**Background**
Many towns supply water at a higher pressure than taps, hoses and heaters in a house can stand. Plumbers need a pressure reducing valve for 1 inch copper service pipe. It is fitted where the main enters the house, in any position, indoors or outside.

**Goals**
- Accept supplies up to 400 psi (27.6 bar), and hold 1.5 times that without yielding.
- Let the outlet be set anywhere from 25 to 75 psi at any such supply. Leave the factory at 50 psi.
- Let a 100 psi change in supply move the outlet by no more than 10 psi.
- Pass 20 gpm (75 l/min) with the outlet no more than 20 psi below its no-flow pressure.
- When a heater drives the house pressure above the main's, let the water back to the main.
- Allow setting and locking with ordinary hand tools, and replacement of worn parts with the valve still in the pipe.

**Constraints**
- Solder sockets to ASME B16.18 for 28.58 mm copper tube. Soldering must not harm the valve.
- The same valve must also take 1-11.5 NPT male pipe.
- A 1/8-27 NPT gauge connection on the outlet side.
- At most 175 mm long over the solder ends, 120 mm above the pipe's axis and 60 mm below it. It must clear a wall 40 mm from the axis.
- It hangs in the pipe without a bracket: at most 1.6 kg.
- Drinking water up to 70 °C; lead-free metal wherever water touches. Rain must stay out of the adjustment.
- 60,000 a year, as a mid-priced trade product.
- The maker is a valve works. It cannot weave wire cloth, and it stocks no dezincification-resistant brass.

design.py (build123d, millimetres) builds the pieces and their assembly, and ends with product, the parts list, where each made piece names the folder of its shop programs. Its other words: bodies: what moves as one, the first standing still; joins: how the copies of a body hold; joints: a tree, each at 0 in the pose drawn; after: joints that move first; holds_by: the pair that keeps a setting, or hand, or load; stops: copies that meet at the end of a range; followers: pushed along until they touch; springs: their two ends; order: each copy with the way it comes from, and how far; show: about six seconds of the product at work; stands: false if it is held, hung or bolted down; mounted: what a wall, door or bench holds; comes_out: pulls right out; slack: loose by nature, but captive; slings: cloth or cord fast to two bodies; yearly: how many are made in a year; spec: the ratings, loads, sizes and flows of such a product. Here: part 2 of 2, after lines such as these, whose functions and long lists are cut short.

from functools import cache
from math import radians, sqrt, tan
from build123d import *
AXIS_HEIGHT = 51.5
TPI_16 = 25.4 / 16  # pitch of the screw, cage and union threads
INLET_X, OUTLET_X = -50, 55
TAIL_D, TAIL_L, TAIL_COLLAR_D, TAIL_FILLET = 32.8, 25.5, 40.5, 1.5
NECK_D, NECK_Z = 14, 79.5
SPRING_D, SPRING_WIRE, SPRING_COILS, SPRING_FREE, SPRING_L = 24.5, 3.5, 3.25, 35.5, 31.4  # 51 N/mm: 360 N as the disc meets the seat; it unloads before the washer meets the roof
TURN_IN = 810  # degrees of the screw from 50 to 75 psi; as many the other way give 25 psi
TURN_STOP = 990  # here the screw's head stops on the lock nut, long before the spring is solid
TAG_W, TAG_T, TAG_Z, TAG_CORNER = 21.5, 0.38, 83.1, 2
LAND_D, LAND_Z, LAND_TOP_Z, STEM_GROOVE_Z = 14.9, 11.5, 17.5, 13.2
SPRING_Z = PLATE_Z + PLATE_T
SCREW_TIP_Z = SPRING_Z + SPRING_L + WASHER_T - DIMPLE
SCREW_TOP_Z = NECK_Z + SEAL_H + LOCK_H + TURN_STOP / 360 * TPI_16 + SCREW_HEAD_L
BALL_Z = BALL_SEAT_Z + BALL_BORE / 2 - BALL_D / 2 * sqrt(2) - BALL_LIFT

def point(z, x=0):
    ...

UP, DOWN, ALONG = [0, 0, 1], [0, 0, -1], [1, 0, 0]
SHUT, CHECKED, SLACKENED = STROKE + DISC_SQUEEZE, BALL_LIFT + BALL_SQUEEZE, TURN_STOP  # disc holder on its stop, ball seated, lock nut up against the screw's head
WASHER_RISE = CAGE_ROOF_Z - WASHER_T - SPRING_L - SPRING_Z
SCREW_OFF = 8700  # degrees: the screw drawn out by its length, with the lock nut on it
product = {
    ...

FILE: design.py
    "bodies": {
        "housing": ["Body-1"],
        "stem": ["Stem-1", "Stem O-ring-1", "Support washer-1", "Diaphragm plate-1", "Lock washer-1", "Stem nut-1",
                 "Valve disc-1", "Disc holder-1", "Bypass spacer-1"],
        "ball": ["Bypass ball-1"],
        "screw": ["Adjusting screw-1"],
        "washer": ["Spring washer-1"],
        "nut": ["Lock nut-1"],
        "tag": ["Rating tag-1"],
    },
    "joins": [
        ["Diaphragm-1", "Diaphragm fabric-1", "overmould"],
        ["Strainer-1", "Seat frame-1", "snap"],
        ["Disc holder-1", "Stem-1", "glue"],  # removable thread locker for drinking water, which also seals the bypass bore
    ],

    "joints": [
        {"name": "valve", "type": "slide", "on": "housing", "moves": "stem", "at": point(LAND_Z), "axis": UP, "range": [0, SHUT],
         "holds_by": "load"},
        {"name": "bypass", "type": "slide", "on": "stem", "moves": "ball", "at": point(BALL_Z), "axis": UP, "range": [0, CHECKED],
         "holds_by": "load"},
        # Just past 75 psi the screw's head stops on the nut, which is run down to lock it at any setting
        {"name": "adjust", "type": "screw", "on": "housing", "moves": "screw", "at": point(NECK_Z), "axis": UP, "pitch": TPI_16,
         "range": [-TURN_STOP, SCREW_OFF], "comes_out": True, "after": {"lock": SLACKENED}, "holds_by": ["Lock nut-1", "Lock seal-1"]},
        # The washer follows the screw's point without turning, and stays under the cage's roof when the screw is taken out
        {"name": "preload", "type": "slide", "on": "housing", "moves": "washer", "at": point(SCREW_TIP_Z), "axis": UP,
         "range": [-TURN_STOP / 360 * TPI_16, WASHER_RISE]},
        {"name": "tag", "type": "hinge", "on": "housing", "moves": "tag", "at": point(TAG_Z), "axis": UP, "slack": True},
        {"name": "lock", "type": "screw", "on": "screw", "moves": "nut", "at": point(NECK_Z), "axis": UP, "pitch": TPI_16, "range": [0, SLACKENED]},
    ],
    "stops": [
        {"joint": "valve", "at": 0, "between": ["Support washer-1", "Seat frame-1"]},
        {"joint": "valve", "at": SHUT, "between": ["Disc holder-1", "Seat frame-1"]},
        {"joint": "bypass", "at": 0, "between": ["Bypass ball-1", "Bypass spacer-1"]},
        {"joint": "bypass", "at": CHECKED, "between": ["Bypass ball-1", "Stem-1"]},
        {"joint": "preload", "at": WASHER_RISE, "between": ["Spring washer-1", "Spring cage-1"]},
        {"joint": "lock", "at": 0, "between": ["Lock nut-1", "Lock seal-1"]},
        {"joint": "lock", "at": SLACKENED, "between": ["Lock nut-1", "Adjusting screw-1"]},
        {"joint": "adjust", "at": -TURN_STOP, "between": ["Lock nut-1", "Lock seal-1"]},
    ],
    "followers": [{"joint": "preload", "between": ["Spring washer-1", "Adjusting screw-1"], "toward": 1}],
    "slings": [["Diaphragm-1", "housing", "stem"], ["Diaphragm fabric-1", "housing", "stem"]],  # a moulded fold that flexes and is never taut
    "springs": [{"copy": "Spring-1", "from": ["stem", point(SPRING_Z)], "to": ["washer", point(SPRING_Z + SPRING_L)]}],

    "order": [
        {"group": "stem", "steps": [
            {"put": ["Stem-1"]},
            {"put": ["Stem O-ring-1"], "from": UP, "travel": 30},
            {"put": ["Bypass ball-1"], "from": DOWN, "travel": 40},
            {"put": ["Bypass spacer-1"], "from": DOWN, "travel": 35}]},
        {"group": "holder", "steps": [
            {"put": ["Disc holder-1"]},
            {"put": ["Valve disc-1"], "from": UP, "travel": 15}]},
        {"group": "diaphragm", "steps": [
            {"put": ["Diaphragm fabric-1"]},
            {"put": ["Diaphragm-1"], "from": DOWN, "travel": 10}]},
        {"group": "cartridge", "steps": [
            {"put": ["Seat frame-1"]},
            {"put": ["Rim O-ring-1", "Upper O-ring-1"], "from": DOWN, "travel": 40},
            {"put": ["Strainer-1"], "from": DOWN, "travel": 30},
            {"put": ["Lower O-ring-1"], "from": DOWN, "travel": 10},
            {"put": ["@stem"], "from": UP, "travel": 50},
            {"put": ["@holder"], "from": DOWN, "travel": 15},
            {"put": ["Support washer-1"], "from": UP, "travel": 20},
            {"put": ["@diaphragm"], "from": UP, "travel": 20},
            {"put": ["Diaphragm plate-1"], "from": UP, "travel": 20},
            {"put": ["Lock washer-1"], "from": UP, "travel": 20},
            {"put": ["Stem nut-1"], "from": UP, "travel": 15}]},
        {"group": "screw", "steps": [
            {"put": ["Adjusting screw-1"]},
            {"put": ["Lock nut-1"], "from": DOWN, "travel": 35}]},
        {"put": ["Body-1"]},
        {"put": ["@cartridge"], "from": UP, "travel": 75},
        {"put": ["Slip ring-1"], "from": UP, "travel": 15},
        {"put": ["Spring-1"], "from": UP, "travel": 15},
        {"put": ["Spring washer-1"], "from": UP, "travel": 10},
        {"put": ["Spring cage-1"], "from": UP, "travel": 40},
        {"put": ["Lock seal-1"], "from": UP, "travel": 30},
        {"put": ["Rating tag-1"], "from": UP, "travel": 65},
        {"put": ["@screw"], "from": UP, "travel": 30},
        {"put": ["Gauge plug-1"], "from": DOWN, "travel": 10},
        *[{"put": [f"{piece}-{k}"], "from": [way, 0, 0], "travel": 40}
          for k, way in ((1, -1), (2, 1)) for piece in ("Union O-ring", "Tailpiece", "Union nut")],
    ],
    "show": [
        {"move": {"lock": SLACKENED}, "seconds": 1.2},
        {"move": {"adjust": -TURN_IN}, "seconds": 1.3},
        {"move": {"valve": SHUT, "bypass": CHECKED}, "seconds": 0.6},
        {"move": {"valve": 0}, "seconds": 0.6},
        {"move": {"adjust": 0}, "seconds": 1.3},
        {"move": {"lock": 0}, "seconds": 1.2},
    ],
    "stands": False,
    "mounted": ["Tailpiece-1", "Tailpiece-2"],
    "spec": {
        "size": [OUTLET_X - INLET_X + 2 * TAIL_L, None, AXIS_HEIGHT + SCREW_TOP_Z],
        "grams": 1370,
        "mates": [["Body-1", "1 NPT"], ["Body-1", "1/8 NPT"]],
        "loads": [{"in": "Body-1", "bar": 27.6}, {"in": "Tailpiece-1", "bar": 27.6}],
        "flows": [{"of": "water", "bar": 27.6, "in": point(0, INLET_X - TAIL_L + 2), "out": point(0, OUTLET_X + TAIL_L - 2),
                   "open": {"valve": 0, "bypass": CHECKED}, "shut": {"valve": SHUT, "bypass": CHECKED}, "bore": 11}],
    },
}
